**Hand-over: servo motor for a packing-machine builder**

I visited a builder of packing and pick-and-place machines. Their axes start and stop all day. They want an AC servo motor with a built-in absolute encoder, run by the amplifier they already use, at 30,000 a year.

- **Rating:** 750 W: 2.4 N m continuous at 3000 rpm, 7.2 N m peak, 4500 rpm at most. The 200 V class amplifier gives 5.8 A continuous and 18.6 A peak.
- **Shaft loads:** 392 N across the tip together with 147 N along the shaft, either way. Bearings to last 10,000 h at 3000 rpm under both.
- **Quick starts:** rotor inertia below 2 kg cm². The motor rides on moving arms, so 3.5 kg at most.
- **Position:** 17 bits a turn, true to one arc minute, with whole turns still counted when the power is off. The amplifier supplies 5 V and a 3.6 V backup battery. It must turn smoothly at creeping speed.
- **Mounting:** 80 mm square flange, 70 h7 pilot 3 mm high, four M6 cap screws on a 90 mm circle, put in from the motor's side. Plain 19 h6 shaft, its tip 40 mm from the mounting face.
- **Room:** 160 mm behind the mounting face. Motors sit side by side at 95 mm pitch, with one open side for cables; rigid parts there may reach 65 mm from the shaft's axis.
- **Leads:** at least 200 mm long, to fit their harness: a 2 x 2 power plug at 4.2 mm pitch and a 3 x 3 encoder plug at 4.14 mm.
- **Surroundings:** IP55, except the shaft opening and the plugs. 0 to 40 °C in use, down to -15 °C in store.
- **Service:** a torn encoder lead must be replaceable on a bench without losing the position reference.

The maker builds small electric motors. Its coil-winding needles are 2.1 mm across, and it has no labour for winding by hand.

# The design

**What the shaft puts on the motor**

2.4 N m at 314 rad/s is 754 W, so the rating is consistent. The harder case is the side load. With the bearings centred 8 and 99 mm behind the mounting face, 392 N at the tip puts 392 x 139/91 = 599 N on the front bearing and 207 N on the rear one. Bending in the shaft peaks near 25 MPa, at the grinding reliefs beside the front bearing. Tripled for the notch it is 75, against a fatigue limit of about 250 for C45, so stiffness and bearing life set the sizes.

**A slim rotor in an 80 mm square**

The shaft drives directly. The stator is 76 mm across, 56 mm long and bored 45; the rotor is 44 across, leaving 0.5 mm of air.

A 50 mm rotor would be shorter. For equal torque, though, inertia grows with the diameter squared, about 1.3 times, which brings it to the 2 kg cm² limit. It would also take 3 mm of the 10.3 mm slot depth. At 44 mm the core gives about 0.7 kg cm², the magnets 0.5 and the rest 0.4: 1.6 in all.

**Copper a needle can lay**

Twelve teeth face eight poles, with one coil on each tooth. Building the stator from twelve separate teeth would free the needle's lane for copper, but the bore would then be made up of twelve pieces around a 0.5 mm air gap. I keep closed ring sheets and leave a 2.6 mm slot mouth and a 2.5 mm lane for the 2.1 mm needle. Each coil has 27 turns of 0.85 mm wire.

At an estimated 1.47 T, a 6 x 56 mm tooth carries 0.49 mWb. With 108 turns a phase and 0.97 for the skew, that gives 0.051 Wb, and 6 x 0.051 x 8.2 A (5.8 A rms) = 2.5 N m. Iron and seals take about 0.1. At 18.6 A, saturation leaves an estimated 7.6 N m. At 4500 rpm the windings generate roughly 120 V between phases, within the 200 V supply.

The wire runs at 5.8/0.567 = 10 A/mm², and copper loss is 3 x 5.8² x 0.48 ohm = 48 W cold. Epoxy therefore fills the slots and end windings and carries heat to the frame.

Cogging repeats every 360/24 = 15°. Two magnet rows set 7.5° apart cancel its main part. A 0.2 mm glass band holds the magnets: at 4500 rpm each pulls 37 N, which is about 8 MPa in the band, where cured glass tape stands hundreds.

**Bearings that pass through the stator**

The rotor should go in and come out whole, so the front bearing must pass the 45 mm bore and fit over the 19 mm shaft. A 6204 is 47 across and does not pass. A 6904 passes but lasts only about 5,000 h. A 6004, 42 across, carries 0.56 x 599 + 1.85 x 195 = 696 N equivalent, and (9400/696)³ million turns is about 13,700 h at 3000 rpm. The rear 6203 takes thrust and preload together and reaches about 16,000 h.

The rear bearing is fixed, because the encoder's gap depends on it. The front one floats on a wave washer that gives 195 N at its 2 mm gap.

**A tube and two castings**

A one-piece cast pot would need draft in a bore 84 mm deep: at 1.5° that is up to 2.2 mm a side to bore away, more than the 2 mm wall that stays at the flats. The frame is instead an extruded 6063 tube, sawn and bored. Its corner channels clear the 10 mm heads of the M6 screws by about 0.3 mm, so the profile needs a close tolerance there, still to be set.

The ends are A380 die castings, turned at their fits. Four M4 screws hold the front one and four M3 the rear, and a dowel clocks each. The rear bearing's 207 N acts 87 mm behind the front joint, an 18 N m moment, or at worst about 210 N on each of two M4 screws, which stand 42.4 mm from the other two. Thrust and preload add 342/4 = 86 N; a tightened M4 clamps with some 3,000 N.

The stator is shrunk in with 0.04 mm of interference and bonded. A nose on its sheets takes the torque in a groove of the frame.

**Reading 17 bits behind a hot motor**

A glass disc at the rear is lit from below and read from above across 0.3 mm. A ring magnet on its hub and battery-backed sensors, not in the model yet, are to count whole turns.

A straight hub needs play to slide on, and 0.01 mm over its 7.5 mm depth would tip the disc's rim by about 0.03 mm. A 1:10 taper has no play. Its price is height: 0.01 mm in diameter moves the hub 0.1 mm. So the hub is tightened first and gauged, and a shim of 0.2 to 0.8 mm is chosen to suit. The disc is then centred on the running shaft to 0.003 mm, which at the 17 mm track radius is 36 arc seconds.

**Shop methods at 30,000 a year**

Stator and rotor sheets are stamped from 0.5 mm electrical steel. End insulators and encoder carrier are moulded in PPS-GF40, which stands the heat; cover and cable clamp are PBT-GF30. Slot liners and wedges are die-cut PET, folded hot. The C45 shaft is turned and ground. Bearings, magnets, optics, plugs and screws are bought.

**Two leads on the open side**

Both leads leave upward, since the neighbours leave only 13 mm between motors. The power wires pass through a bonded rubber outlet and are potted inside, so a pull ends in the resin. The earth wire is screwed to bare frame. The encoder cable passes a squeezed grommet and ends in a plug on the encoder board. A nitrile gasket, pressed from 1.5 to 1.2 mm, seals the cover.

**Building it, and opening it again**

The stator is wound, soldered to its connection board, shrunk into the frame and potted with its wires. The front bracket goes on. The rotor, already carrying both bearings and the rear bracket, enters from the rear, held between centres against the magnets' pull. Hub, shim, carrier, disc and board follow. Carrier and board slide 0.45 mm each way for the best signal, and the remaining angle to the poles is stored. For a new encoder lead only clamp and cover come off; the optics stay untouched.

**Against the brief**

- **Rated torque:** 2.4 N m on paper with nothing to spare; to be tested, hot, at 40 °C. PET limits the slots to about 130 °C, although wire and resin stand 155 °C. The winding's temperature must be worked out first; if heat or torque fails, the stack must grow into the 15 mm of free length.
- **Peak torque and 4500 rpm:** about 7.5 N m after losses; to be tested. The 120 V leaves out the windings' own drop, so whether 200 V drives 18.6 A at speed has still to be worked out.
- **Bearing life:** met, 13,700 h at the worse bearing against 10,000. In service the washer may fall to an estimated 150 N, barely above the 147 N pull. Its lasting force must be measured; a stiffer one, up to 230 N, would still leave 10,000 h.
- **Inertia and mass:** met, 1.6 of 2 kg cm² and 3.0 of 3.5 kg.
- **17 bits and turn counting:** not met yet. The disc carries the 17 bits, but the board's turn sensors, controller and backup supply are not drawn yet. They must be chosen and laid out on the encoder board before release; until then neither the 17 bits nor the count can be tested. One arc minute is to be tested too; the disc's centring uses 36 seconds of it.
- **Creeping speed:** to be tested.
- **Mounting:** met: 80 mm flange, 70 mm pilot 3 mm high, holes on 90 mm, 19 mm shaft to 40 mm. The screws are laid into the channels from the side, because the cover's rim blocks a straight path for their heads.
- **Room:** met: 144.3 of 160 mm long over the cover's screw heads, 82 mm wide at 95 mm pitch, and 58 of 65 mm from the axis to the outlet's top.
- **Leads and plugs:** met, both leads about 250 mm or more, against 200, with plugs at 4.2 and 4.14 mm pitch.
- **IP55:** to be tested. There is no shaft seal, so the motor should not hang shaft-up under oil.
- **Cold store:** to be tested. I estimate 150 MPa in the frame's thinnest walls at -15 °C, against a yield point of 170. The fit's tolerance must still be added, and the interference cut if it goes past that.
- **Encoder lead:** not met yet. The angle within a turn and its offset to the poles are kept. The battery feeds through this lead, though, and the board's backup capacitor alone would hold the turn count only for a while. The encoder board therefore carries a small lithium cell of its own, to take over when the lead is cut. At the 20 µA allowed for counting, its 48 mAh last 2400 h; a week's repair takes 3.4 mAh. It must stay disconnected until an amplifier first powers the motor, or it would run down in store; the switch for this is part of the backup supply still to be designed. The cell's life in the motor's heat has still to be worked out too. The power leads are potted in and cannot be replaced, which is the price of their anchorage.
- **Volume and winding:** every coil is needle-wound. Centring and aligning the encoder motor by motor is the slow step at 30,000 a year. In one shift of 2,000 hours that is 15 an hour, so it must be timed and enough stations planned.

design.py (build123d, millimetres) builds the pieces and their assembly, and ends with product, the parts list, where each made piece names the folder of its shop programs. Part 1 of 2:

FILE: design.py
"""AC servo motor: 750 W, 3000 rpm, 80 mm flange, 12 slots and 8 poles, 17-bit absolute encoder."""
import math
from functools import cache

from build123d import *


# Motor frame: z runs along the shaft from the mounting face to the rear, y points to the cable outlets.
# ---------------------------------------------------------------- outside
FLANGE, FLANGE_T, FLANGE_R = 80, 8, 6
PILOT_D, PILOT_H = 70, 3  # 70 h7 pilot of the 80 mm servo flange
MOUNT_PCD, MOUNT_D = 90, 6.6  # PCD 90, four holes for M6
TOP_FLAT, SIDE_FLAT, CHANNEL_SLOPE, VALLEY_R, EDGE_R = 52, 43.5, 27, 5, 0.6  # the channels clear the heads of M6 cap screws
FRAME_Z, FRAME_L, BAND_T, LENGTH = 12, 84, 7, 142
BAND_Z = FRAME_Z + FRAME_L
REAR_Z = BAND_Z + BAND_T
TIP_D, TIP_L = 19, 40  # 19 h6 output shaft
LEAD_IN, FIT, SPIGOT_PLAY = 0.5, 0.03, 0.06  # chamfers; play of a hub; play of a bracket in the frame
PRESS, SHRINK = 0.05, 0.04  # interference of the balance plates, and of the stator, which is also keyed and bonded
STOCK, CAST_DRAFT, BAND_DRAFT, MOULD_DRAFT = 0.5, 1.5, 3, 0.6

# ---------------------------------------------------------------- stator
SLOTS, SHEET, LAYERS, STACK_Z = 12, 0.5, 112, 23
STACK = LAYERS * SHEET
STACK_END = STACK_Z + STACK
STATOR_D, STATOR_BORE, TOOTH_W, SLOT_MOUTH = 76, 45, 6, 2.6
TIP_BACK, YOKE_BACK, SLOT_R = 23.5, 33.8, 0.5  # along a tooth's centre line
NOSE_ANGLE, NOSE_W, NOSE_TOP, NOSE_PLAY = 203, 3, 39, 0.2  # the core's nose runs in a groove of the frame
PEG_R, PEG_D, PEG_H = 35.6, 2, 2
PEG_SLOT_W, PEG_SLOT_L = 2.1, 2.6  # radial slots: their flanks centre and clock the insulator, their length takes the scatter of its shrinkage
LINER_T, WEDGE_EDGE = 0.25, 3.5  # the wedge's edge, from the tooth's centre line
CAP_D, CAP_T, CAP_H, CROWN_R = 74, 2, 7.5, 1.2
GUARD_T, GUARD_W, GUARD_H = 0.9, 9, 6
BACK_T, BACK_W, WRAP_Z, WRAP_ROOM = 2.4, 14.5, 4.5, 3.4  # the block behind each coil holds its two terminal pins
TERMINAL_AT, TERMINAL_D, TERMINAL_Z, TERMINAL_L = (34.9, 3), 1, 1.7, 8
# Four ordered layers of 10, 9, 6 and 2 turns, 0.94 over the enamel, where 30 would fit; a needle 2.1 wide runs in the lane between two coils
TURNS, WINDING_D, COIL_BUILD, LANE = 27, 0.85, 3.6, 2.5
COIL_IN, COIL_OUT, COIL_CORE = TIP_BACK + 2 * LINER_T, YOKE_BACK - LINER_T - 0.05, TOOTH_W / 2 + LINER_T
LINK_Z = STACK_END + CAP_H
LINK_D, LINK_BORE, BOARD_T = 73.2, 50, 1.6
LEAD_PAD_R, LEAD_HOLE, TERMINAL_HOLE, LEAD_LIFT = 31.5, 1.4, 1.4, 1.6
POT_FRONT, POT_STEP, POT_LEVEL = STACK_Z - CAP_H, 89.5, 92.5

# ---------------------------------------------------------------- rotor
POLES, SKEW = 8, 7.5
# Each half of the core is gauged to half a sheet, and is one sheet longer than its magnets, which go in between a balance plate and the other half's ribs
CORE_LAYERS, CORE_Z, CORE_END = LAYERS + 2, STACK_Z - SHEET, STACK_END + SHEET
CORE_D, CORE_SEAT, RIB_W, RIB_H = 36.6, 22, 0.9, 0.6
MAGNET_T, MAGNET_EDGE, MAGNET_W, BAND = 3.5, 1.4, 13.1, 0.2
KEY_W, KEYWAY_DEPTH, KEY_PLAY = 6, 3.5, 0.1  # DIN 6885 key 6 x 6
PLATE_D, PLATE_T, PLATE_PCD, PLATE_HOLE = 40, 3, 31, 3
# 6004-2RS and 6203-2RS: bore, inner ring, outside, width. The front one passes through the stator, so the rotor goes in and comes out whole
FRONT_BEARING, REAR_BEARING, BALL_D = (20, 27, 42, 12), (17, 24.4, 40, 12), 6.5
FRONT_BEARING_Z, REAR_BEARING_Z, SEAT_PRESS = 2, 93, 0.01
STEP_Z, COLLAR_D, REAR_COLLAR_D = -1, 26, 21.4
CLIP_GROOVE, CLIP_W, CLIP_T = 16.2, 1.1, 1  # DIN 471 circlip for 17
STUB_D, STUB_TAPER, STUB_Z, STUB_END, STUB_TAP, STUB_DRILL = 10, 10, 107.5, 115.5, 10, 12.5  # taper 1:10
STUB_KEYWAY_W, STUB_KEYWAY_FLOOR, STUB_KEYWAY_Z = 2.05, 3.6, 111.5  # in line with the core's keyway
RELIEF_W, RELIEF_DEPTH, CENTRE_D = 2, 0.25, 4
WAVE_D, WAVE_BORE, WAVE_T, WAVE_TURNS, WAVES, WAVE_FREE, WAVE_PRELOAD = 41, 34, 0.45, 3, 3, 4.1, 0.3

# ---------------------------------------------------------------- brackets, inside
FRONT_SPIGOT_D, FRONT_SPIGOT_L, REAR_SPIGOT_L = 75, 3, 3
FRONT_HUB_R, POCKET_R, PILOT_BORE_R, WEB_Z, LIP_T, LIP_BORE = 24.5, 34.5, 31.5, (3.5, 6.5), 2.5, 21
FRONT_RIBS, RIB_T, CORE_OUT_D, CORE_OUT_Z = 6, 2.5, 4.4, 2.5
BRACKET_SCREW_AT, FRONT_SINK_D, FRONT_SINK, REAR_SINK = (21.2, 35.2), 7.4, 7, 3.2
FRONT_TAP, REAR_TAP = (3.3, 12.5, 14.5), (2.5, 9.5, 11)  # in the frame's ends: core drill, depth of thread, depth drilled
DOWEL_AT, DOWEL_D, DOWEL_L, DOWEL_PROUD, DOWEL_CORE, DOWEL_HOLE = (37.6, -14.5), 2, 8, 3, 1.8, 2.2  # ISO 2338 m6
REAR_HUB_R, REAR_PLATE_T, REAR_BORE, BOSS_R, PLATFORM = 23.5, 3, 30, 3.5, 11
RIM_D, RIM_BORE, RIM_H = 68, 62, 2.5
RETAINER_D, RETAINER_BORE, RETAINER_T, RETAINER_R, RETAINER_ANGLES = 55, 33, 3, 23.3, (90, 210, 330)
RETAINER_NIP, RETAINER_SINK = 0.2, 1  # the bearing stands proud of its hub, so the retainer bears on it alone
STUD_ANGLES, STUD_D, STUD_H, STUD_HOLE = (30, 150), 3, 1.5, 3.2  # half-sheared studs, which locate the retainer
POST_R, POST_ANGLES = 26.5, (60, 180, 310)  # uneven, so that the encoder fits one way only
EARTH_X, EARTH_PAD_D, EARTH_PAD_DEPTH, EARTH_ROOM_TOP, LUG_T, LUG_H = -11.5, 6.6, 0.3, 43.6, 0.8, 6.3
EARTH_SCREW_L, LOCK_WASHER_D, LOCK_WASHER_T = 5, 6, 0.4  # DIN 6797 A toothed washer for M3
M3, M4, M3_CLEAR, M4_CLEAR, M3_SINK_D = 3, 4, 3.4, 4.5, 6

# ---------------------------------------------------------------- encoder; heights from the carrier's foot, the hub's from its mouth
SHIM_T, SHIM_D, SHIM_BORE = 0.5, RIM_BORE - 0.3, 54  # chosen from 0.2 to 0.8 to the gauged height of the hub, it sets the gap between disc and grating
CARRIER_Z = BAND_Z + PLATFORM + SHIM_T
DECK_Z, DECK_T, DECK_BORE, CARRIER_H, CARRIER_WALL, POST_D = 5, 2, 25, 17, 2, 7.4  # the deck passes over the hub's flange
CARRIER_PLAY, SLIDE_HOLE = 0.9, 3.9  # carrier and board slide as one, 0.45 each way, to bring the read head onto the tracks
SPUR_ANGLES, SPUR_D, SPUR_H, SPUR_HOLE = (0, 120), 1.95, 2, 2  # the carrier's pegs in the board
TRACK_R, TOWER_D, TOWER_TOP, WINDOW_W = 17, 7.6, 11.5, 16
LED_D, LED_FLANGE, LED_H, LED_PITCH, LED_BOARD_T, LED_SCREW_X, HEADER_R = 4.7, 5.4, 6.3, 2.54, 1, 7.5, 24.5
LED_HOLE, PIN_W, PIN_HOLE, PIN_L, HEADER_H, STRIP_H = 0.8, 0.64, 1, 6, 2.5, 8.5  # 2.54 pin header and its socket strip
HUB_Z = STUB_Z + 1
HUB_D, HUB_FLANGE_D, HUB_DRAW, HUB_FLOOR, HUB_SINK, HUB_H = 20, 24, 0.5, 2, 8, 14
HUB_PIN_Z, HUB_PIN_TIP, HUB_PIN_L = 4, 3.8, 6
DISC_D, DISC_BORE, DISC_T, DISC_Z, DISC_SHIFT = 40, 16, 1, 12, 0.2  # DISC_SHIFT: room each way to centre its tracks
TURN_MAGNET, GLUE = (13, 8.5, 1.5), 0.05
DETECTOR, GRATING = (10, 8, 2.2), (8, 6, 0.5)
BOARD_D, M3_TIGHT, SOCKET_Y, SOCKET = 62, 3.2, 19, (13.25, 4.25, 4.2)  # JST GH socket, 8 ways
CELL_D, CELL_H, CELL_AT, CELL_TAB_W, CELL_TAB_T = 12.5, 2.5, (-13, -12), 3, 0.2  # coin cell BR1225A, clear of the turn magnet
TAPPING_PILOT, TAPPING_HOLE, CARRIER_SCREW_L = 1.7, 2.4, 25

# ---------------------------------------------------------------- cover and outlets; cover heights from the rear bracket's face
COVER_L = LENGTH - REAR_Z
COVER_WALL, COVER_PROUD, LIP_PROUD, LIP_L, SKIRT, SKIRT_T, LAND_W = 2.4, 0.6, 1, 3, 0.5, 1.15, 43
ROOM_FILLET, ROOM_CORNER_R, LEDGE_W = COVER_WALL / 2, 1.6, 1.8  # the cover's inside
GASKET_T, GASKET_FITTED, GASKET_INSET, STOP_D, COLUMN_R = 1.5, 1.2, 0.3, 5.5, 4.5
COVER_SCREW_AT, RECESS_AT, RECESS_DEPTH, SEAT_H = (36, 18.5), (30.5, 12), 2, 0.6
COVER_SCREW_L, WASHER_T, SPRING_WASHER_T = 45, 0.5, 0.8
BOSS_W, BOSS_TOP, BOSS_FRONT, BOSS_SLOPE, BOSS_BLEND, CABLE_Z = 24, 49, 18, 2.8, 2.5, 28.5
CLAMP_L, CLAMP_NOTCH, BRIDGE_L, BRIDGE_TOP, CLAMP_FLOOR, CLAMP_SCREW_AT = 8.5, 8.4, 6, 45, 3, (8.3, 44.9)
CABLE_D, GROMMET_D, GROMMET_SEAT, GROMMET_L, GROMMET_SQUEEZE, GROMMET_EDGE = 6.5, 9, 39, 9.5, 0.3, 0.3
PAD_W, PAD_L, PAD_TOP = 32, 18, 45
OUTLET_Z = BAND_Z - PAD_L / 2
NECK_W, NECK_L, NECK_TOP, BLOCK_W, BLOCK_L, BLOCK_TOP = 17.5, 7.5, 47.5, 19, 9.6, 58
DIMPLE_W, DIMPLE_H, DIMPLE_DEPTH, DIMPLE_Y = 5, 3, 0.6, 54
NOTCH_W, NOTCH_L, NOTCH_R = 15, 14, 2.5
ROOM_W, ROOM_Z, ROOM_STEP, THROAT_L, THROAT_TOP = 12.4, (-3, 4.5), 43, 4.6, 46.5
WIRE_D, WIRE_GRIP_D, WIRE_PITCH, SLEEVE_D = 1.9, 1.7, 2.9, 7
PLUG_BODY, PLUG_PITCH, PLUG_COLLAR, PLUG_Z, JACKET_END = (14, 13.2), 4.14, 1.5, 16.5, 9
SHELL_L, SHELL_W, SHELL_T, SHELL_SINK, PLUG_SCREWS = 20, 18.5, 7.8, 1.5, [(-6.3, 5.5), (6.3, 5.5)]
AXIS_H = FLANGE / 2 + LIP_PROUD


# ================================================================ sketches
def polar(r, angle):
    return r * math.cos(math.radians(angle)), r * math.sin(math.radians(angle))


def turned(point, angle):
    """A corner (x, y, and a radius if it has one) turned about the axis."""
    c, s = polar(1, angle)
    return (point[0] * c - point[1] * s, point[0] * s + point[1] * c, *point[2:])


def four(x, y):
    return [(x, y), (-x, y), (-x, -y), (x, -y)]


def outline(corners, plane=Plane.XY):
    """A closed outline through corners (x, y), or (x, y, radius) where it is rounded."""
    with BuildSketch() as sketch:
        Polygon(*[c[:2] for c in corners], align=None)
        for x, y, radius in (c for c in corners if len(c) == 3):
            fillet(sketch.vertices().sort_by_distance((x, y, 0))[0], radius)
    return plane * sketch.sketch


def section(corners):
    """Half a section (r, z), for revolving about z."""
    return outline(corners, Plane.XZ)


def level(z):
    return Plane.XY.offset(z)


def upright(y, z=0):
    """A plane at height y that looks up; its x is x, its y is -z."""
    return Plane((0, y, z), x_dir=(1, 0, 0), z_dir=(0, 1, 0))


def ring(outside, bore, z0, z1):
    return section([(bore / 2, z0), (outside / 2, z0), (outside / 2, z1), (bore / 2, z1)])


def drafted(sketch, height, angle):
    """A level sketch drawn out along z, narrowing by the angle (widening, if it is negative)."""
    with BuildPart() as prism:
        extrude(sketch, height, dir=(0, 0, 1))
        draft(prism.faces().filter_by(Axis.Z, reverse=True), level(sketch.center().Z), angle if height > 0 else -angle)
    return prism.part


def pins(places, d, z0, z1, angle):
    """Round bosses or cored holes: d across at z0, narrowing toward z1 by the angle (widening, if it is negative)."""
    end = d / 2 - abs(z1 - z0) * math.tan(math.radians(angle))
    return [Solid.make_cone(d / 2, end, abs(z1 - z0), Plane((x, y, z0), z_dir=(0, 0, z1 - z0))) for x, y in places]


def body_corners(proud=0.0):
    """The body's section: four flats, and four channels that clear the mounting bolts. proud moves it outward."""
    slope, half, top = math.radians(CHANNEL_SLOPE), FLANGE / 2 + proud, TOP_FLAT / 2 + proud
    side = SIDE_FLAT / 2 + proud / math.cos(slope) - proud * math.tan(slope)
    valley, edge = side + (half - top) * math.tan(slope), max(EDGE_R + proud, EDGE_R)
    quarter = [(half, side, edge), (top, valley, VALLEY_R - proud), (top, half, edge)]
    upper = quarter + [(-x, y, r) for x, y, r in reversed(quarter)]
    return upper + [(-x, -y, r) for x, y, r in upper]


def slot_corners():
    """The slot between the teeth at -15 and +15 degrees, with its mouth running into the bore."""
    half = 180 / SLOTS
    mouth = (TIP_BACK - SLOT_MOUTH / 2 * math.sin(math.radians(half))) / math.cos(math.radians(half))
    side = [(STATOR_BORE / 2 - 1.5, SLOT_MOUTH / 2), (mouth, SLOT_MOUTH / 2),
            turned((TIP_BACK, -TOOTH_W / 2, SLOT_R), half), turned((YOKE_BACK, -TOOTH_W / 2, SLOT_R), half)]
    return [(x, -y, *r) for x, y, *r in side] + [(YOKE_BACK / math.cos(math.radians(half)), 0, SLOT_R)] + side[::-1]


def across_slot(side, middle=None):
    """Corners given in the frame of the tooth at +15 degrees, mirrored about the slot's centre line; middle is (along the tooth, radius) of a corner on that line."""
    half = 180 / SLOTS
    side = [turned(c, half) for c in side]
    return [(x, -y, *r) for x, y, *r in side] + ([(middle[0] / math.cos(math.radians(half)), 0, middle[1])] if middle else []) + side[::-1]


def flank(along, gap):
    """How far from a tooth's centre line the edge of a gap lies that runs along the middle of the slot."""
    return along * math.tan(math.pi / SLOTS) - gap / 2 / math.cos(math.pi / SLOTS)


LIP_END = flank(TIP_BACK, SLOT_MOUTH)


def liner_corners(inset):
    """The slot's wall from one edge of its mouth round to the other, inset from the iron."""
    radius, wall = SLOT_R - inset, -TOOTH_W / 2 - inset
    return across_slot([(TIP_BACK + inset, -LIP_END), (TIP_BACK + inset, wall, radius), (YOKE_BACK - inset, wall, radius)], (YOKE_BACK - inset, radius))


def wedge_corners(inset):
    """A roof that lies on both lips of the liner."""
    along = TIP_BACK + LINER_T + inset
    return across_slot([(along, -WEDGE_EDGE)], (along, LINER_T + inset))


def nose_corners(play=0.0):
    """The core's nose; with play, its groove in the frame."""
    half, top, radius = NOSE_W / 2 + play, NOSE_TOP + 2 * play, 0.5 + 2 * play
    return [turned(c, NOSE_ANGLE) for c in ((CAP_D / 2 - 0.5, -half), (top, -half, radius), (top, half, radius), (CAP_D / 2 - 0.5, half))]


def earth_pad(y, z=0):
    """The earth screw's seat on the frame, with a way for the lug into the outlet's notch."""
    with BuildSketch(upright(y, z)) as sketch:
        with Locations((EARTH_X, 0)):
            Circle(EARTH_PAD_D / 2)
            Rectangle(-EARTH_X - ROOM_W / 2 + 1, 2 * NOTCH_R, align=(Align.MIN, Align.CENTER))
    return sketch.sketch


TOOTH_ANGLES = [k * 360 / SLOTS for k in range(SLOTS)]
SLOT_ANGLES = [a + 180 / SLOTS for a in TOOTH_ANGLES]
PEG_ANGLES = TOOTH_ANGLES[::3]
PEGS = [polar(PEG_R, a) for a in PEG_ANGLES]
MOUNT_HOLES = [polar(MOUNT_PCD / 2, 45 + 90 * k) for k in range(4)]
BRACKET_SCREWS, COVER_SCREWS = four(*BRACKET_SCREW_AT), four(*COVER_SCREW_AT)
RETAINER_SCREWS = [polar(RETAINER_R, a) for a in RETAINER_ANGLES]
POSTS = [polar(POST_R, a) for a in POST_ANGLES]
STUDS = [polar(RETAINER_R, a) for a in STUD_ANGLES]
SPURS = [polar(POST_R, a) for a in SPUR_ANGLES]
EARTH_Y = FLANGE / 2 - EARTH_PAD_DEPTH
LED_SCREWS = [(s * LED_SCREW_X, -TRACK_R) for s in (-1, 1)]
LED_LEGS = [(s * LED_PITCH / 2, -TRACK_R) for s in (-1, 1)]
HEADER_PINS = [(s * LED_PITCH / 2, -HEADER_R) for s in (-1, 1)]
CLAMP_SCREWS = four(*CLAMP_SCREW_AT)[:2]
COIL_ENDS = [[turned((TERMINAL_AT[0], s * TERMINAL_AT[1]), a) for s in (-1, 1)] for a in TOOTH_ANGLES]  # start and end of each coil
TERMINALS = [end for pair in COIL_ENDS for end in pair]
PHASE_TEETH = {"U": 2, "V": 3, "W": 4}  # the tooth at which each phase begins
LEAD_PADS = {phase: polar(LEAD_PAD_R, TOOTH_ANGLES[k]) for phase, k in PHASE_TEETH.items()}
WIRE_X = {name: (1.5 - k) * WIRE_PITCH for k, name in enumerate(("U", "V", "W", "PE"))}


# ================================================================ housing
def front_bracket_casting():
    """As it leaves the die, which parts at the back of the flange plate. z = 0 is the mounting face."""
    end, bore = FRAME_Z + FRONT_SPIGOT_L, FRONT_BEARING[2] / 2
    with BuildPart() as casting:
        add(drafted(outline([(*p, FLANGE_R) for p in four(FLANGE / 2, FLANGE / 2)], level(FLANGE_T)), -FLANGE_T - STOCK, CAST_DRAFT))
        extrude(outline(body_corners(), level(FLANGE_T)), FRAME_Z - FLANGE_T + STOCK, taper=CAST_DRAFT)
        pilot, spigot = PILOT_D / 2 + STOCK, FRONT_SPIGOT_D / 2 + STOCK
        revolve(section([(0, -PILOT_H), (pilot - 0.1, -PILOT_H), (pilot, 0), (spigot, FRAME_Z), (spigot - 0.15, end), (0, end)]), Axis.Z)
        # Ribbed pocket between pilot and hub
        revolve(section([(0, -PILOT_H), (PILOT_BORE_R + 0.3, -PILOT_H), (PILOT_BORE_R - 0.1, WEB_Z[0], 1.2), (FRONT_HUB_R + 0.2, WEB_Z[0], 1.2),
                         (FRONT_HUB_R - 0.2, -LIP_T, 1), (0, -LIP_T)]), Axis.Z, mode=Mode.SUBTRACT)
        with BuildSketch(level(WEB_Z[0] + 0.5)):
            with PolarLocations((FRONT_HUB_R + PILOT_BORE_R) / 2, FRONT_RIBS):
                Rectangle(PILOT_BORE_R - FRONT_HUB_R + 3.5, RIB_T + 0.5)
        extrude(amount=-WEB_Z[0] - 1.5, taper=4)
        # Rear pocket and cored bearing seat
        revolve(section([(FRONT_HUB_R - 0.2, end), (FRONT_HUB_R + 0.3, WEB_Z[1], 1.5), (POCKET_R - 0.3, WEB_Z[1], 1.5), (POCKET_R + 0.2, end)]), Axis.Z, mode=Mode.SUBTRACT)
        revolve(section([(0, -LIP_T), (LIP_BORE / 2 - 0.6, -LIP_T), (LIP_BORE / 2 - 0.3, STOCK), (bore - 0.95, STOCK, 1), (bore - 0.25, end), (0, end)]), Axis.Z, mode=Mode.SUBTRACT)
        add(pins(COVER_SCREWS, CORE_OUT_D, FRAME_Z + STOCK, CORE_OUT_Z, 3), mode=Mode.SUBTRACT)  # the side lobes are cored out
        # Cored leads for the drills
        add(pins(MOUNT_HOLES, MOUNT_D - STOCK, -STOCK, FLANGE_T, 3.5), mode=Mode.SUBTRACT)
        add(pins(BRACKET_SCREWS, FRONT_SINK_D - STOCK, -STOCK, FRONT_SINK - STOCK, 3.8), mode=Mode.SUBTRACT)
        add(pins(BRACKET_SCREWS, M4_CLEAR - STOCK, FRAME_Z + STOCK, FRONT_SINK - STOCK, 4), mode=Mode.SUBTRACT)
    return casting.part


def make_front_bracket():
    end, bore, pilot, spigot = FRAME_Z + FRONT_SPIGOT_L, (FRONT_BEARING[2] + SEAT_PRESS) / 2, PILOT_D / 2, (FRONT_SPIGOT_D - SPIGOT_PLAY) / 2
    with BuildPart() as bracket:
        add(front_bracket_casting())
        revolve(section([(FLANGE, 0), (pilot, 0), (pilot, LEAD_IN - PILOT_H), (pilot - LEAD_IN, -PILOT_H), (FLANGE, -PILOT_H)]), Axis.Z, mode=Mode.SUBTRACT)
        revolve(section([(FLANGE, FRAME_Z), (spigot, FRAME_Z), (spigot, end - LEAD_IN), (spigot - LEAD_IN, end), (FLANGE, end)]), Axis.Z, mode=Mode.SUBTRACT)
        revolve(section([(0, -PILOT_H), (LIP_BORE / 2, -PILOT_H), (LIP_BORE / 2, 0), (bore, 0), (bore, end - LEAD_IN), (bore + LEAD_IN, end), (0, end)]), Axis.Z, mode=Mode.SUBTRACT)
        with Locations(Plane.XY.rotated((180, 0, 0))):
            with Locations(*MOUNT_HOLES):
                Hole(MOUNT_D / 2)
            with Locations(*BRACKET_SCREWS):
                CounterBoreHole(M4_CLEAR / 2, FRONT_SINK_D / 2, FRONT_SINK)
        with Locations(level(FRAME_Z)), Locations(DOWEL_AT):
            Hole(DOWEL_HOLE / 2, DOWEL_PROUD + 0.5)
    return bracket.part


def make_frame():
    """Extruded tube. z = 0 is its front end; the stator is shrunk in from the rear, against a shoulder, and each bracket has its own screws."""
    front, seat, shoulder = FRONT_SPIGOT_D / 2, STATOR_D / 2, STACK_Z - FRAME_Z
    with BuildPart() as frame:
        extrude(outline(body_corners()), FRAME_L)
        revolve(section([(0, 0), (front + LEAD_IN, 0), (front, LEAD_IN), (front, shoulder), (seat, shoulder), (seat, FRAME_L - LEAD_IN),
                         (seat + LEAD_IN, FRAME_L), (0, FRAME_L)]), Axis.Z, mode=Mode.SUBTRACT)
        extrude(outline(nose_corners(NOSE_PLAY)), FRAME_L, dir=(0, 0, 1), mode=Mode.SUBTRACT)
        for end, thread, (core, tapped, drilled) in ((0, M4, FRONT_TAP), (FRAME_L, M3, REAR_TAP)):
            with Locations(level(end)):
                with Locations(*BRACKET_SCREWS):
                    Hole(thread / 2, tapped)
                    Hole(core / 2, drilled)
                with Locations(DOWEL_AT):
                    Hole(DOWEL_D / 2, DOWEL_L - DOWEL_PROUD)
                    Hole(DOWEL_CORE / 2, DOWEL_L - DOWEL_PROUD + 1)
        with BuildSketch(upright(FLANGE / 2, FRAME_L)):  # notch for the power outlet
            RectangleRounded(NOTCH_W, 2 * NOTCH_L, NOTCH_R)
        extrude(amount=-5, mode=Mode.SUBTRACT)
        # Earth point under the outlet's pad: spot-faced, tapped and masked from the paint
        extrude(earth_pad(EARTH_Y, OUTLET_Z - FRAME_Z), EARTH_PAD_DEPTH, mode=Mode.SUBTRACT)
        with Locations(upright(EARTH_Y, OUTLET_Z - FRAME_Z)), Locations((EARTH_X, 0)):
            Hole(M3 / 2, EARTH_SCREW_L)
    return frame.part


HUB_FACE = REAR_BEARING_Z + RETAINER_NIP - BAND_Z
SEAT_FLOOR = REAR_BEARING_Z + REAR_BEARING[3] - BAND_Z
POCKET_STEP, POCKET_FLOOR, RIM_TOP = BAND_T - REAR_PLATE_T, PLATFORM - REAR_PLATE_T, PLATFORM + RIM_H


def rear_bracket_casting():
    """As it leaves the die, which parts at the face toward the frame (z = 0). The encoder stands on the platform inside the rim."""
    spigot, bore, hub_end, wall = STATOR_D / 2 + STOCK, REAR_BEARING[2] / 2, HUB_FACE - STOCK, RIM_D / 2 - REAR_PLATE_T
    with BuildPart() as casting:
        extrude(outline(body_corners(), level(-STOCK)), BAND_T + STOCK, taper=BAND_DRAFT)
        revolve(section([(0, -REAR_SPIGOT_L), (spigot - 0.15, -REAR_SPIGOT_L), (spigot, 0), (RIM_D / 2, BAND_T), (RIM_D / 2 - 0.3, RIM_TOP),
                         (RIM_BORE / 2 - 0.3, RIM_TOP), (RIM_BORE / 2 - 0.6, PLATFORM + STOCK), (0, PLATFORM + STOCK)]), Axis.Z)
        revolve(section([(0, POCKET_FLOOR), (wall - 0.2, POCKET_FLOOR, 1.5), (wall + 0.2, POCKET_STEP, 1), (POCKET_R - 0.3, POCKET_STEP, 1.5),
                         (POCKET_R + 0.2, -REAR_SPIGOT_L), (0, -REAR_SPIGOT_L)]), Axis.Z, mode=Mode.SUBTRACT)
        revolve(section([(0, hub_end), (REAR_HUB_R - 0.4, hub_end), (REAR_HUB_R + 0.4, POCKET_FLOOR, 1.5), (REAR_HUB_R + 3, POCKET_FLOOR),
                         (REAR_HUB_R + 3, POCKET_FLOOR + 1), (0, POCKET_FLOOR + 1)]), Axis.Z)
        # Bosses for the retainer's screws and studs, and wide ribs for the encoder's screws
        add(pins(RETAINER_SCREWS + STUDS, 2 * BOSS_R, POCKET_FLOOR, hub_end, 2))
        with BuildSketch(level(POCKET_FLOOR + 0.5)):
            for angle in POST_ANGLES:
                with PolarLocations((REAR_HUB_R + wall) / 2, 1, angle):
                    Rectangle(wall - REAR_HUB_R + 3.5, 2 * BOSS_R)
        extrude(amount=POCKET_STEP - POCKET_FLOOR - 0.5, taper=4)
        revolve(section([(0, hub_end), (bore - 0.25, hub_end), (bore - 0.85, SEAT_FLOOR - STOCK, 1), (REAR_BORE / 2 - 0.3, SEAT_FLOOR - STOCK),
                         (REAR_BORE / 2 - 0.65, PLATFORM + STOCK), (0, PLATFORM + STOCK)]), Axis.Z, mode=Mode.SUBTRACT)
    return casting.part


def make_rear_bracket():
    spigot, bore = (STATOR_D - SPIGOT_PLAY) / 2, (REAR_BEARING[2] + SEAT_PRESS) / 2
    with BuildPart() as bracket:
        add(rear_bracket_casting())
        revolve(section([(FLANGE, 0), (spigot, 0), (spigot, LEAD_IN - REAR_SPIGOT_L), (spigot - LEAD_IN, -REAR_SPIGOT_L), (FLANGE, -REAR_SPIGOT_L)]), Axis.Z, mode=Mode.SUBTRACT)
        revolve(section([(0, HUB_FACE - 1), (POCKET_R - 2, HUB_FACE - 1), (POCKET_R - 2, HUB_FACE), (bore + LEAD_IN, HUB_FACE), (bore, HUB_FACE + LEAD_IN),
                         (bore, SEAT_FLOOR), (REAR_BORE / 2, SEAT_FLOOR), (REAR_BORE / 2, PLATFORM), (RIM_BORE / 2, PLATFORM),
                         (RIM_BORE / 2, RIM_TOP - LEAD_IN), (RIM_BORE / 2 + LEAD_IN, RIM_TOP), (0, RIM_TOP)]), Axis.Z, mode=Mode.SUBTRACT)
        with Locations(level(BAND_T)):
            with Locations(*BRACKET_SCREWS):  # their heads lie under the gasket
                CounterBoreHole(M3_CLEAR / 2, M3_SINK_D / 2, REAR_SINK)
            with Locations(*COVER_SCREWS):
                Hole(M3 / 2)
        with Locations(level(PLATFORM)):
            with Locations(*POSTS):
                Hole(M3 / 2)
            with Locations(*RETAINER_SCREWS):
                CounterBoreHole(M3_CLEAR / 2, M3_SINK_D / 2, RETAINER_SINK)
        with Locations(level(HUB_FACE)), Locations(*STUDS):
            Hole(STUD_HOLE / 2, STUD_H + 0.5)
        with Locations(DOWEL_AT):  # it lets the bracket on one way only
            Hole(DOWEL_HOLE / 2, DOWEL_PROUD + 0.5)
    return bracket.part


def make_bearing_retainer():
    """Clamps the rear bearing's outer ring. Two studs enter the bracket's hub and bring the threads under the screws"""
    with BuildPart() as retainer:
        revolve(ring(RETAINER_D, RETAINER_BORE, 0, RETAINER_T), Axis.Z)
        with Locations(level(RETAINER_T)), Locations(*RETAINER_SCREWS):
            Hole(M3 / 2)
        for z, mode in ((RETAINER_T, Mode.ADD), (0, Mode.SUBTRACT)):
            with BuildSketch(level(z)):
                with Locations(*STUDS):
                    Circle(STUD_D / 2)
            extrude(amount=STUD_H, mode=mode)
    return retainer.part


def outlet_room():
    """The hollow in the outlet, round the wires and over the earth screw, which the resin fills"""
    low = STATOR_D / 2 - 2
    with BuildPart() as room:
        with BuildSketch(upright(low, sum(ROOM_Z) / 2)):
            RectangleRounded(ROOM_W, ROOM_Z[1] - ROOM_Z[0], 0.4)
        extrude(amount=ROOM_STEP - low)
        with BuildSketch(upright(low)):
            RectangleRounded(ROOM_W, THROAT_L, 0.4)
        extrude(amount=THROAT_TOP - low)
        with BuildSketch(upright(low)):
            Rectangle(NOTCH_W / 2, 2 * NOTCH_R, align=(Align.MAX, Align.CENTER))
        extrude(amount=EARTH_Y - low)
        extrude(earth_pad(EARTH_Y), EARTH_ROOM_TOP - EARTH_Y)
    return room.part


def make_power_outlet():
    """Rubber pad and block. It slides down the wires and is bonded on the frame, its tongue in the notch. z = 0 is the wires' plane."""
    rear, seat = PAD_L / 2, STATOR_D / 2
    with BuildPart() as outlet:
        with BuildSketch(upright(seat - 4, rear - NOTCH_L / 2)):  # tongue
            RectangleRounded(NOTCH_W, NOTCH_L, NOTCH_R)
            with Locations((0, -NOTCH_L / 4)):
                Rectangle(NOTCH_W, NOTCH_L / 2)
        extrude(amount=FLANGE / 2 - seat + 4)
        Cylinder(seat, PAD_L, mode=Mode.SUBTRACT)
        for width, length, low, high, edge in ((PAD_W, PAD_L, FLANGE / 2, PAD_TOP, 0.5), (NECK_W, NECK_L, PAD_TOP, NECK_TOP, 0), (BLOCK_W, BLOCK_L, NECK_TOP, BLOCK_TOP, 0.8)):
            with BuildSketch(upright(low)):
                RectangleRounded(width, length, 1)
            extrude(amount=high - low)
            if edge:
                fillet(outlet.edges().group_by(Axis.Y)[-1], edge)
        with BuildSketch(level(-BLOCK_L / 2)):  # dimple in the block's front
            with Locations((0, DIMPLE_Y)):
                RectangleRounded(DIMPLE_W, DIMPLE_H, 0.5)
        extrude(amount=DIMPLE_DEPTH, mode=Mode.SUBTRACT)
        add(outlet_room(), mode=Mode.SUBTRACT)
        with Locations(upright(BLOCK_TOP)), Locations(*[(x, 0) for x in WIRE_X.values()]):
            Hole(WIRE_GRIP_D / 2)  # drawn free: the wires stretch their holes, which seals them
    return outlet.part


# ================================================================ stator
def slots():
    with BuildSketch() as sketch:
        with PolarLocations(0, SLOTS, SLOT_ANGLES[0]):
            add(outline(slot_corners()))
        Circle(STATOR_BORE / 2)
    return sketch.sketch


def make_stator_lamination():
    with BuildPart() as lamination:
        with BuildSketch():
            Circle((STATOR_D + SHRINK) / 2)
            add(outline(nose_corners()))
            add(slots(), mode=Mode.SUBTRACT)
            with PolarLocations(PEG_R, len(PEGS)):
                SlotOverall(PEG_SLOT_L, PEG_SLOT_W, mode=Mode.SUBTRACT)
        extrude(amount=SHEET)
    return lamination.part


@cache
def make_end_insulator():
    """Lies on the stack (z = 0) and pegs into it. Each tooth has a rounded crown for the wire, a guard inside the coil, and a block behind it for two pins and the board."""
    with BuildPart() as insulator:
        with BuildSketch():
            Circle(CAP_D / 2)
            add(slots(), mode=Mode.SUBTRACT)
        extrude(amount=CAP_T)
        with BuildSketch(level(CAP_T)):
            with PolarLocations(TIP_BACK - GUARD_T / 2, SLOTS):
                Rectangle(GUARD_T, GUARD_W)
        extrude(amount=GUARD_H - CAP_T, taper=MOULD_DRAFT)
        add([Rot(0, 0, a) * piece for piece in (crown(), terminal_block()) for a in TOOTH_ANGLES])
        add(pins(TERMINALS, TERMINAL_D + GLUE, TERMINAL_Z, WRAP_Z, -MOULD_DRAFT), mode=Mode.SUBTRACT)  # the pins are bonded in: a press fit would crack the PPS
        add(pins(PEGS, PEG_D, 0, -PEG_H, 3))
    return insulator.part


def crown():
    half, top = TOOTH_W / 2, CAP_T + CROWN_R
    with BuildPart() as part:
        extrude(outline([(-half, CAP_T - 1), (half, CAP_T - 1), (half, top, CROWN_R), (-half, top, CROWN_R)], Plane.YZ.offset(TIP_BACK - 0.2)),
                YOKE_BACK - TIP_BACK + 0.4, dir=(1, 0, 0))
    return part.part


def terminal_block():
    with BuildPart() as block:
        add(drafted(outline([(YOKE_BACK + BACK_T / 2 + x, y) for x, y in four(BACK_T / 2, BACK_W / 2)], level(CAP_T)), CAP_H - CAP_T, MOULD_DRAFT))
        add([drafted(outline([(x + dx, y + dy) for dx, dy in four(BACK_T, WRAP_ROOM / 2)], level(CAP_H)), WRAP_Z - CAP_H, 1) for x, y in COIL_ENDS[0]], mode=Mode.SUBTRACT)
    return block.part


@cache
def make_terminal_pin():
    with BuildPart() as pin:
        revolve(section([(0, 0), (TERMINAL_D / 2 - 0.2, 0), (TERMINAL_D / 2, 0.3), (TERMINAL_D / 2, TERMINAL_L - 0.5), (TERMINAL_D / 2 - 0.3, TERMINAL_L), (0, TERMINAL_L)]), Axis.Z)
    return pin.part


@cache
def make_slot_liner():
    """Covers the iron up to the slot's mouth, and runs on through both end insulators."""
    with BuildPart() as liner:
        extrude(outline(liner_corners(0) + liner_corners(LINER_T)[::-1]), STACK + 2 * CAP_T, dir=(0, 0, 1))
    return liner.part


@cache
def make_slot_wedge():
    """Pushed in after winding, between the coils and the liner's lips: it shuts the mouth, with a lap of 1.4 on each lip."""
    with BuildPart() as wedge:
        extrude(outline(wedge_corners(0) + wedge_corners(LINER_T)[::-1]), STACK + 2 * CAP_T, dir=(0, 0, 1))
    return wedge.part


COIL_WINDOW = 2 * COIL_CORE, STACK + 2 * (CAP_T + CROWN_R)
COIL_KNEE = (COIL_CORE + COIL_BUILD - flank(0, LANE)) / math.tan(math.pi / SLOTS)
COIL_SIDE = [(COIL_IN, flank(COIL_IN, LANE) - COIL_CORE), (COIL_KNEE, COIL_BUILD), (COIL_OUT, COIL_BUILD)]  # along the tooth, build


@cache
def coil_envelope():
    """Round the tooth that lies along x, with two wraps of each end round its pin; z = 0 is the stack's middle."""
    wraps = STACK / 2 + WRAP_Z + 0.1
    with BuildPart() as coil:
        for along, build in COIL_SIDE:
            with BuildSketch(Plane.YZ.offset(along)):
                RectangleRounded(COIL_WINDOW[0] + 2 * build, COIL_WINDOW[1] + 2 * build, build + CROWN_R)
        loft(ruled=True)
        with BuildSketch(level(wraps)):
            with Locations(*COIL_ENDS[0]):
                Circle(TERMINAL_D / 2 + WINDING_D)
                Rectangle(2.5, WINDING_D, align=(Align.MAX, Align.CENTER))
        extrude(amount=2 * WINDING_D)
    return coil.part


@cache
def make_coil():
    with BuildPart() as coil:
        add(coil_envelope())
        with BuildSketch(Plane.YZ.offset(COIL_IN)):
            RectangleRounded(*COIL_WINDOW, CROWN_R)
        extrude(amount=COIL_OUT - COIL_IN, mode=Mode.SUBTRACT)
        with Locations(level(STACK / 2 + CAP_H)), Locations(*COIL_ENDS[0]):
            Hole((TERMINAL_D + FIT) / 2, CAP_H - WRAP_Z)
    return coil.part


def link_outline():
    """The notch clocks the board in the fixture that also takes the core's nose, so that the leads face the outlet."""
    with BuildSketch() as sketch:
        Circle(LINK_D / 2)
        Circle(LINK_BORE / 2, mode=Mode.SUBTRACT)
        with Locations((0, -LINK_D / 2)):
            Circle(1.2, mode=Mode.SUBTRACT)
    return sketch.sketch


@cache
def make_connection_board():
    """Drops over the 24 pins onto their blocks. It links the four coils of each phase in series, forms the star point and takes the three leads."""
    with BuildPart() as board:
        extrude(link_outline(), BOARD_T)
        with Locations(level(BOARD_T)):
            with Locations(*TERMINALS):
                Hole(TERMINAL_HOLE / 2)
            with Locations(*LEAD_PADS.values()):
                Hole(LEAD_HOLE / 2)
    return board.part


FRONT_CAP, REAR_CAP = Pos(0, 0, STACK_Z) * Rot(180, 0, 0), Pos(0, 0, STACK_END)
COILS = [Rot(0, 0, a) * Pos(0, 0, STACK_Z + STACK / 2) for a in TOOTH_ANGLES]
LINERS = [Rot(0, 0, a) * Pos(0, 0, STACK_Z - CAP_T) for a in SLOT_ANGLES]
TERMINAL_PINS = [Pos(x, y, STACK_END + TERMINAL_Z) for x, y in TERMINALS]
LUG = Pos(EARTH_X, EARTH_Y, OUTLET_Z) * Rot(-90, 0, 0)
EARTH_SCREW = LUG * Pos(0, 0, LUG_T)


def potted_run(name):
    """A power wire from its pad or lug to the outlet's hole. Each phase's bare end is hooked through its pad; the wire lies above the pins' tips, in bends of three diameters."""
    x, top = WIRE_X[name], LINK_Z + BOARD_T
    if name == "PE":
        return Edge.make_line((x, EARTH_Y + 2.5, OUTLET_Z), (x, THROAT_TOP + 0.5, OUTLET_Z))
    px, py = LEAD_PADS[name]
    bend = [(x + math.copysign(5.5, px), LEAD_PAD_R - 0.7, top + LEAD_LIFT)] if abs(px) > 1 else []
    points = [(px, py, top + WIRE_D / 2 + 0.1), *bend, (x + 0.03 * px, LINK_D / 2, top + LEAD_LIFT - 0.2), (x, THROAT_TOP + 0.5, OUTLET_Z)]
    first = (Vector(points[1]) - Vector(points[0])).normalized()
    return Edge.make_spline([Vector(p) for p in points], [first, Vector(0, 1, 0)])


def make_potting():
    """Cast under vacuum, front end down, round a stepped mandrel that draws out to the rear. It fills the slots, and takes in the coil ends,
    the board with its joints, the wires and the earth lug, so that a pull on a wire ends in the resin. In the motor's frame."""
    back = YOKE_BACK - LINER_T
    lane = across_slot([(along, -COIL_CORE - build) for along, build in (*COIL_SIDE[:2], (back, COIL_BUILD))], (back, SLOT_R - LINER_T)) + [wedge_corners(LINER_T)[1]]
    mouth = across_slot([(along, -flank(along, SLOT_MOUTH)) for along in (STATOR_BORE / 2 - 2, TIP_BACK)] + [(TIP_BACK + LINER_T, -LIP_END)], (TIP_BACK + LINER_T, LINER_T))
    with BuildPart() as potting:
        revolve(section([(STATOR_BORE / 2, POT_FRONT), (FRONT_SPIGOT_D / 2, POT_FRONT), (FRONT_SPIGOT_D / 2, STACK_Z), (CAP_D / 2, STACK_Z), (CAP_D / 2, STACK_Z - CAP_T),
                         (STATOR_BORE / 2, STACK_Z - CAP_T)]), Axis.Z)
        revolve(section([(STATOR_BORE / 2, STACK_END + CAP_T), (CAP_D / 2, STACK_END + CAP_T), (CAP_D / 2, STACK_END), (STATOR_D / 2, STACK_END), (STATOR_D / 2, POT_LEVEL),
                         (RETAINER_D / 2 + 0.9, POT_LEVEL), (RETAINER_D / 2 + 0.7, POT_STEP), (STATOR_BORE / 2, POT_STEP)]), Axis.Z)
        with BuildSketch(level(STACK_Z - CAP_T)):
            with PolarLocations(0, SLOTS, SLOT_ANGLES[0]):
                add(outline(lane))
                add(outline(mouth))
            Circle(STATOR_BORE / 2, mode=Mode.SUBTRACT)
        extrude(amount=STACK + 2 * CAP_T, dir=(0, 0, 1))
        with BuildSketch(level(POT_FRONT), level(STACK_END)):  # in the groove, on both sides of the core's nose
            add(outline(nose_corners(NOSE_PLAY)))
            Circle(CAP_D / 2, mode=Mode.SUBTRACT)
        extrude(amount=CAP_H, dir=(0, 0, 1))
        add(Pos(0, 0, OUTLET_Z) * outlet_room())
        add([FRONT_CAP * make_end_insulator(), REAR_CAP * make_end_insulator()], mode=Mode.SUBTRACT)
        add([place * coil_envelope() for place in COILS], mode=Mode.SUBTRACT)
        extrude(level(LINK_Z) * link_outline(), BOARD_T, mode=Mode.SUBTRACT)
        add([place * make_terminal_pin() for place in TERMINAL_PINS], mode=Mode.SUBTRACT)
        add(pins(TERMINALS, TERMINAL_D + 0.3, STACK_END + TERMINAL_Z, STACK_END + WRAP_Z, MOULD_DRAFT), mode=Mode.SUBTRACT)
        add([LUG * make_earth_lug(), EARTH_SCREW * make_earth_screw(), LUG * tube(M3_TIGHT + 0.2, 1, LUG_T)], mode=Mode.SUBTRACT)
        for run in map(potted_run, WIRE_X):
            with BuildSketch(Plane(run @ 0, z_dir=run % 0)):
                Circle(WIRE_D / 2 + FIT)
            sweep(path=run, mode=Mode.SUBTRACT)
    return potting.part


# ================================================================ rotor behind the flange
FRONT_SHOULDER = FRONT_BEARING_Z + FRONT_BEARING[3]
CLIP_Z = REAR_BEARING_Z + REAR_BEARING[3]
# Diameter, from, to, and the end at which it is ground up to a relief (None: left as turned)
SHAFT_STEPS = [(TIP_D, -TIP_L, STEP_Z, 1), (FRONT_BEARING[0] + SEAT_PRESS, STEP_Z, FRONT_SHOULDER, 1), (COLLAR_D, FRONT_SHOULDER, CORE_Z - PLATE_T, None),
               (CORE_SEAT, CORE_Z - PLATE_T, CORE_END + PLATE_T + 1, 0), (REAR_COLLAR_D, CORE_END + PLATE_T + 1, REAR_BEARING_Z, None),
               (REAR_BEARING[0] + SEAT_PRESS, REAR_BEARING_Z, STUB_Z, 0)]
SHAFT_RELIEFS = [(TIP_D, STEP_Z - 1, 1), (FRONT_BEARING[0], FRONT_SHOULDER - RELIEF_W, RELIEF_W), (CORE_SEAT, CORE_Z - PLATE_T, 1),
                 (REAR_BEARING[0], REAR_BEARING_Z, RELIEF_W), (STUB_D, STUB_Z, 1)]  # diameter, from, width


def taper_r(z):
    """Radius of the encoder's taper, z behind the hub's mouth."""
    return (STUB_D - z / STUB_TAPER) / 2


def shaft_profile(stock=0.0):
    """(r, z) from the tip to the rear end, with a chamfer wherever a part is pushed on; stock lies on the ground diameters."""
    points = []
    for d, z0, z1, ground in SHAFT_STEPS:
        r, c = d / 2 + (stock if ground is not None else 0), 0.3 if z0 == STEP_Z or d in (CORE_SEAT, REAR_COLLAR_D) else LEAD_IN
        front, rear = z0 <= FRONT_SHOULDER, z0 >= FRONT_SHOULDER
        points += [(d / 2 - c, z0), (r, z0 + c + r - d / 2)] if front else [(r, z0)]
        points += [(r, z1 - c - r + d / 2), (d / 2 - c, z1)] if rear else [(r, z1)]
    tip = taper_r(STUB_END - LEAD_IN - HUB_Z)
    points += [(STUB_D / 2 + stock, STUB_Z), (STUB_D / 2 + stock, HUB_Z), (tip + stock, STUB_END - LEAD_IN - stock), (tip - LEAD_IN, STUB_END)]
    return list(dict.fromkeys(points))


def make_shaft():
    """z = 0 lies in the mounting face."""
    with BuildPart() as shaft:
        revolve(section([(0, CENTRE_D * 0.87 - TIP_L), (CENTRE_D / 2, -TIP_L), *shaft_profile(), (M4 / 2 + 0.5, STUB_END), (M4 / 2, STUB_END - 0.87),
                         (M4 / 2, STUB_END - STUB_TAP), (1.65, STUB_END - STUB_TAP), (1.65, STUB_END - STUB_DRILL), (0, STUB_END - STUB_DRILL - 1)]), Axis.Z)
        for d, z, width in SHAFT_RELIEFS:
            revolve(ring(d + 0.1, d - 2 * RELIEF_DEPTH, z, z + width), Axis.Z, mode=Mode.SUBTRACT)
        revolve(ring(COLLAR_D, CLIP_GROOVE, CLIP_Z, CLIP_Z + CLIP_W), Axis.Z, mode=Mode.SUBTRACT)
        with BuildSketch(upright(CORE_SEAT / 2 - KEYWAY_DEPTH, STACK_Z + STACK / 2)):
            SlotOverall(STACK, KEY_W, rotation=90)
        extrude(amount=KEY_W, mode=Mode.SUBTRACT)
        with BuildSketch(upright(STUB_KEYWAY_FLOOR, STUB_END)):
            SlotCenterToCenter(2 * (STUB_END - STUB_KEYWAY_Z), STUB_KEYWAY_W, rotation=90)
        extrude(amount=2, mode=Mode.SUBTRACT)
    return shaft.part


def make_core_key():
    with BuildPart() as key:
        with BuildSketch(upright(0)):
            SlotOverall(STACK, KEY_W, rotation=90)
        extrude(amount=KEY_W)
    return key.part


KEYWAY_TOP = CORE_SEAT / 2 - KEYWAY_DEPTH + KEY_W + 0.3
RIB_ANGLES = [90 + SKEW / 2 + (k + 0.5) * 360 / POLES for k in range(POLES)]


def make_rotor_lamination():
    """The poles stand half the skew off the keyway, so that the rear half of the stack, turned over, gives the second row."""
    with BuildPart() as lamination:
        with BuildSketch():
            Circle(CORE_D / 2)
            with PolarLocations(CORE_D / 2, POLES, RIB_ANGLES[0]):
                Rectangle(2 * RIB_H, RIB_W)
            Circle((CORE_SEAT + FIT * 2) / 2, mode=Mode.SUBTRACT)
            with Locations((0, KEYWAY_TOP / 2)):
                RectangleRounded(KEY_W + KEY_PLAY, KEYWAY_TOP, 0.3, mode=Mode.SUBTRACT)
        extrude(amount=SHEET)
    return lamination.part


def make_magnet():
    """Crowned segment about the rotor's axis, its middle on x."""
    seat = CORE_D / 2
    edge = math.degrees(math.asin(MAGNET_W / 2 / seat))
    with BuildPart() as magnet:
        with BuildSketch():
            with BuildLine():
                ThreePointArc(polar(seat, -edge), (seat, 0), polar(seat, edge))
                Line(polar(seat, edge), polar(seat + MAGNET_EDGE, edge))
                ThreePointArc(polar(seat + MAGNET_EDGE, edge), (seat + MAGNET_T, 0), polar(seat + MAGNET_EDGE, -edge))
                Line(polar(seat + MAGNET_EDGE, -edge), polar(seat, -edge))
            make_face()
        extrude(amount=STACK / 2)
    return magnet.part


def tube(outside, bore, length):
    with BuildPart() as part:
        revolve(ring(outside, bore, 0, length), Axis.Z)
    return part.part


def make_retaining_band():
    return tube(CORE_D + 2 * (MAGNET_T + BAND), CORE_D + 2 * MAGNET_T, STACK)

def make_balance_plate():
    """Its holes take the balancing weights. The face at z = 0 lies on the core."""
    bore, edge = (CORE_SEAT - PRESS) / 2, 0.3
    with BuildPart() as plate:
        revolve(section([(bore + edge, 0), (PLATE_D / 2, 0), (PLATE_D / 2, PLATE_T - edge), (PLATE_D / 2 - edge, PLATE_T), (bore + edge, PLATE_T),
                         (bore, PLATE_T - edge), (bore, edge)]), Axis.Z)
        with Locations(level(PLATE_T)), PolarLocations(PLATE_PCD / 2, POLES):
            Hole(PLATE_HOLE / 2)
    return plate.part


def bearing_ring(bearing, inner):
    bore, land, outside, width = bearing
    with BuildPart() as part:
        revolve(ring(land, bore, 0, width) if inner else ring(outside, land + 0.1, 0, width), Axis.Z)
        chamfer(part.edges().filter_by(GeomType.CIRCLE), 0.3)
        with Locations(level(width / 2)):
            Torus((bore + outside) / 4, (BALL_D + FIT * 2 * inner) / 2, mode=Mode.SUBTRACT if inner else Mode.ADD)
    return part.part


def make_front_inner_ring():
    return bearing_ring(FRONT_BEARING, inner=True)


def make_front_outer_ring():
    return bearing_ring(FRONT_BEARING, inner=False)


def make_rear_inner_ring():
    return bearing_ring(REAR_BEARING, inner=True)


def make_rear_outer_ring():
    return bearing_ring(REAR_BEARING, inner=False)


def make_wave_washer():
    """Preloads both bearings with more than the rated pull."""
    rise, steps = FRONT_BEARING_Z + WAVE_PRELOAD - WAVE_TURNS * WAVE_T, 12 * WAVES
    rims = [Edge.make_spline([Vector(*polar(d / 2, 360 * k / steps), rise / 2 * (1 - math.cos(2 * math.pi * WAVES * k / steps))) for k in range(steps)], periodic=True)
            for d in (WAVE_BORE, WAVE_D)]
    with BuildPart() as washer:
        add(Solid.extrude(Face.make_surface_from_curves(*rims), (0, 0, WAVE_TURNS * WAVE_T)))
    return washer.part


def make_circlip():
    eyes = CLIP_GROOVE / 2 + 1.5
    with BuildPart() as clip:
        with BuildSketch():
            with Locations((0, -0.5)):
                Circle(CLIP_GROOVE / 2 + 1.8)
            with Locations((-2.4, eyes), (2.4, eyes)):
                Circle(1.8)
                Circle(0.85, mode=Mode.SUBTRACT)
            Circle(CLIP_GROOVE / 2, mode=Mode.SUBTRACT)
            with Locations((0, eyes)):
                Rectangle(1.6, 6, mode=Mode.SUBTRACT)
        extrude(amount=CLIP_T)
    return clip.part


# ================================================================ encoder
HUB_DEPTH = STUB_END + HUB_DRAW - HUB_Z
DISC_PILOT = DISC_BORE / 2 - DISC_SHIFT
HUB_OUTSIDE = [(HUB_D / 2 - 0.3, 0), (HUB_D / 2, 0.3), (HUB_D / 2, DISC_Z - 2), (HUB_FLANGE_D / 2, DISC_Z - 2), (HUB_FLANGE_D / 2, DISC_Z),
               (DISC_PILOT, DISC_Z), (DISC_PILOT, HUB_H - 0.3), (DISC_PILOT - 0.3, HUB_H)]
HUB_RECESS = [(TURN_MAGNET[0] / 2 + GLUE + 0.3, HUB_H), (TURN_MAGNET[0] / 2 + GLUE, HUB_H - 0.3), (TURN_MAGNET[0] / 2 + GLUE, HUB_H - TURN_MAGNET[2]),
              (HUB_SINK / 2, HUB_H - TURN_MAGNET[2]), (HUB_SINK / 2, HUB_DEPTH + HUB_FLOOR), (M4_CLEAR / 2, HUB_DEPTH + HUB_FLOOR)]
HUB_SEAT = [(M4_CLEAR / 2, HUB_DEPTH), (taper_r(HUB_DEPTH), HUB_DEPTH), (taper_r(0.3), 0.3), (taper_r(0.3) + 0.3, 0)]


def make_disc_hub():
    """The central screw draws it onto the shaft's taper, without play; its pin runs in the taper's keyway and clocks it to the poles."""
    with BuildPart() as hub:
        revolve(section(HUB_OUTSIDE + HUB_RECESS + HUB_SEAT), Axis.Z)
        with Locations(upright(HUB_D / 2, HUB_PIN_Z)):
            Hole(DOWEL_D / 2, HUB_D / 2)
    return hub.part


def shim_opening():
    """Inside the carrier's wall, less a lobe under each post."""
    with BuildSketch() as sketch:
        Circle(SHIM_BORE / 2)
        with Locations(*POSTS):
            Circle(POST_D / 2, mode=Mode.SUBTRACT)
        fillet([v for v in sketch.vertices() if abs(math.hypot(v.X, v.Y) - SHIM_BORE / 2) < 0.01 and min(math.dist((v.X, v.Y), p) for p in POSTS) < POST_D], 1)
    return sketch.sketch


def make_gap_shim():
    """Lies in the rear bracket's rim, under the carrier."""
    with BuildPart() as shim:
        with BuildSketch():
            Circle(SHIM_D / 2)
            add(shim_opening(), mode=Mode.SUBTRACT)
            with Locations(*POSTS):
                Circle(M3_CLEAR / 2, mode=Mode.SUBTRACT)
        extrude(amount=SHIM_T)
    return shim.part


def make_code_disc():
    return tube(DISC_D, DISC_BORE, DISC_T)


def make_turn_magnet():
    return tube(*TURN_MAGNET)


def make_encoder_carrier():
    """Sits in the rear bracket's rim, with play to align the optics; its deck holds the LED under the disc, its posts and pegs the board above."""
    outside, deck = (RIM_BORE - CARRIER_PLAY) / 2, DECK_Z + DECK_T
    inside, middle = outside - CARRIER_WALL, DECK_Z + DECK_T / 2
    with BuildPart() as carrier:
        revolve(section([(outside, 0), (outside - 0.2, CARRIER_H), (inside + 0.15, CARRIER_H), (inside, deck, 0.6), (DECK_BORE / 2 + 0.05, deck),
                         (DECK_BORE / 2, DECK_Z), (inside, DECK_Z, 0.6), (inside + 0.1, 0)]), Axis.Z)
        for places, d, end in ((POSTS, POST_D, CARRIER_H), (POSTS, POST_D, 0), ([(0, -TRACK_R)], TOWER_D, TOWER_TOP), (LED_SCREWS, 4.8, TOWER_TOP - 0.5)):
            add(pins(places, d, middle, end, 1))
        for end in (0, CARRIER_H):
            add([Rot(0, 0, a) * drafted(outline([(POST_R + 1.5 + x, y) for x, y in four(1.4, POST_D / 2 - 0.4)], level(middle)), end - middle, 1) for a in POST_ANGLES])
            add(pins(POSTS, SLIDE_HOLE, middle, end, -MOULD_DRAFT), mode=Mode.SUBTRACT)
        add([Rot(0, 0, a) * drafted(outline([(POST_R + 0.6 + x, y) for x, y in four(2.3, 1.4)], level(middle)), CARRIER_H - middle, MOULD_DRAFT) for a in SPUR_ANGLES])
        for x, y in SPURS:
            revolve(Pos(x, y) * section([(0, CARRIER_H), (SPUR_D / 2, CARRIER_H), (SPUR_D / 2 - 0.015, CARRIER_H + SPUR_H - 0.4), (SPUR_D / 2 - 0.3, CARRIER_H + SPUR_H),
                                         (0, CARRIER_H + SPUR_H)]), Axis((x, y, 0), (0, 0, 1)))
        with BuildSketch(level(DECK_Z)):
            with Locations((0, -TRACK_R)):
                Circle(LED_D / 2 + 0.15)
            with Locations(*LED_SCREWS):
                Circle(TAPPING_PILOT / 2 + 0.05)
            with Locations((0, -HEADER_R)):
                RectangleRounded(7, 3.5, 1)
        extrude(amount=TOWER_TOP - DECK_Z, taper=MOULD_DRAFT, mode=Mode.SUBTRACT)
        with Locations((0, -TRACK_R, DECK_Z)):
            Cylinder(LED_FLANGE / 2 + 0.1, 1, mode=Mode.SUBTRACT)
        # Window through which the optical gap is checked
        extrude(outline([(-WINDOW_W / 2, deck + 1), (WINDOW_W / 2, deck + 1), (WINDOW_W / 2 + 0.5, CARRIER_H), (-WINDOW_W / 2 - 0.5, CARRIER_H)],
                        Plane.XZ.offset(inside - 2)), 5, dir=(0, -1, 0), mode=Mode.SUBTRACT)
    return carrier.part


def led_board_corners():
    side = [(LED_SCREW_X + 3, 4 - TRACK_R, 1.5), (LED_SCREW_X + 3, -4 - TRACK_R, 1.5), (4, -4 - TRACK_R, 1), (4, -HEADER_R - 2.2, 1)]
    return side + [(-x, y, r) for x, y, r in reversed(side)]


def make_led_board():
    with BuildPart() as board:
        extrude(outline(led_board_corners()), LED_BOARD_T)
        with Locations(level(LED_BOARD_T)):
            with Locations(*LED_SCREWS):
                Hole(TAPPING_HOLE / 2)
            with Locations(*LED_LEGS):
                Hole(LED_HOLE / 2)
            with Locations(*HEADER_PINS):
                Hole(PIN_HOLE / 2)
    return board.part


def make_led():
    """TO-18 can with a collimating lens."""
    with BuildPart() as led:
        revolve(section([(0, 0), (LED_FLANGE / 2, 0), (LED_FLANGE / 2, 0.4), (LED_D / 2, 0.4), (LED_D / 2, LED_H, 1.8), (0, LED_H)]), Axis.Z)
        with BuildSketch():
            with GridLocations(LED_PITCH, 0, 2, 1):
                Circle(0.25)
        extrude(amount=-LED_BOARD_T - 1)
    return led.part


def make_encoder_board():
    with BuildPart() as board:
        with BuildSketch():
            Circle(BOARD_D / 2)
            with Locations(*POSTS):
                Circle(SLIDE_HOLE / 2, mode=Mode.SUBTRACT)
            with Locations(*SPURS):
                Circle(SPUR_HOLE / 2, mode=Mode.SUBTRACT)
            with Locations(*HEADER_PINS):
                Circle(PIN_HOLE / 2, mode=Mode.SUBTRACT)
        extrude(amount=BOARD_T)
    return board.part
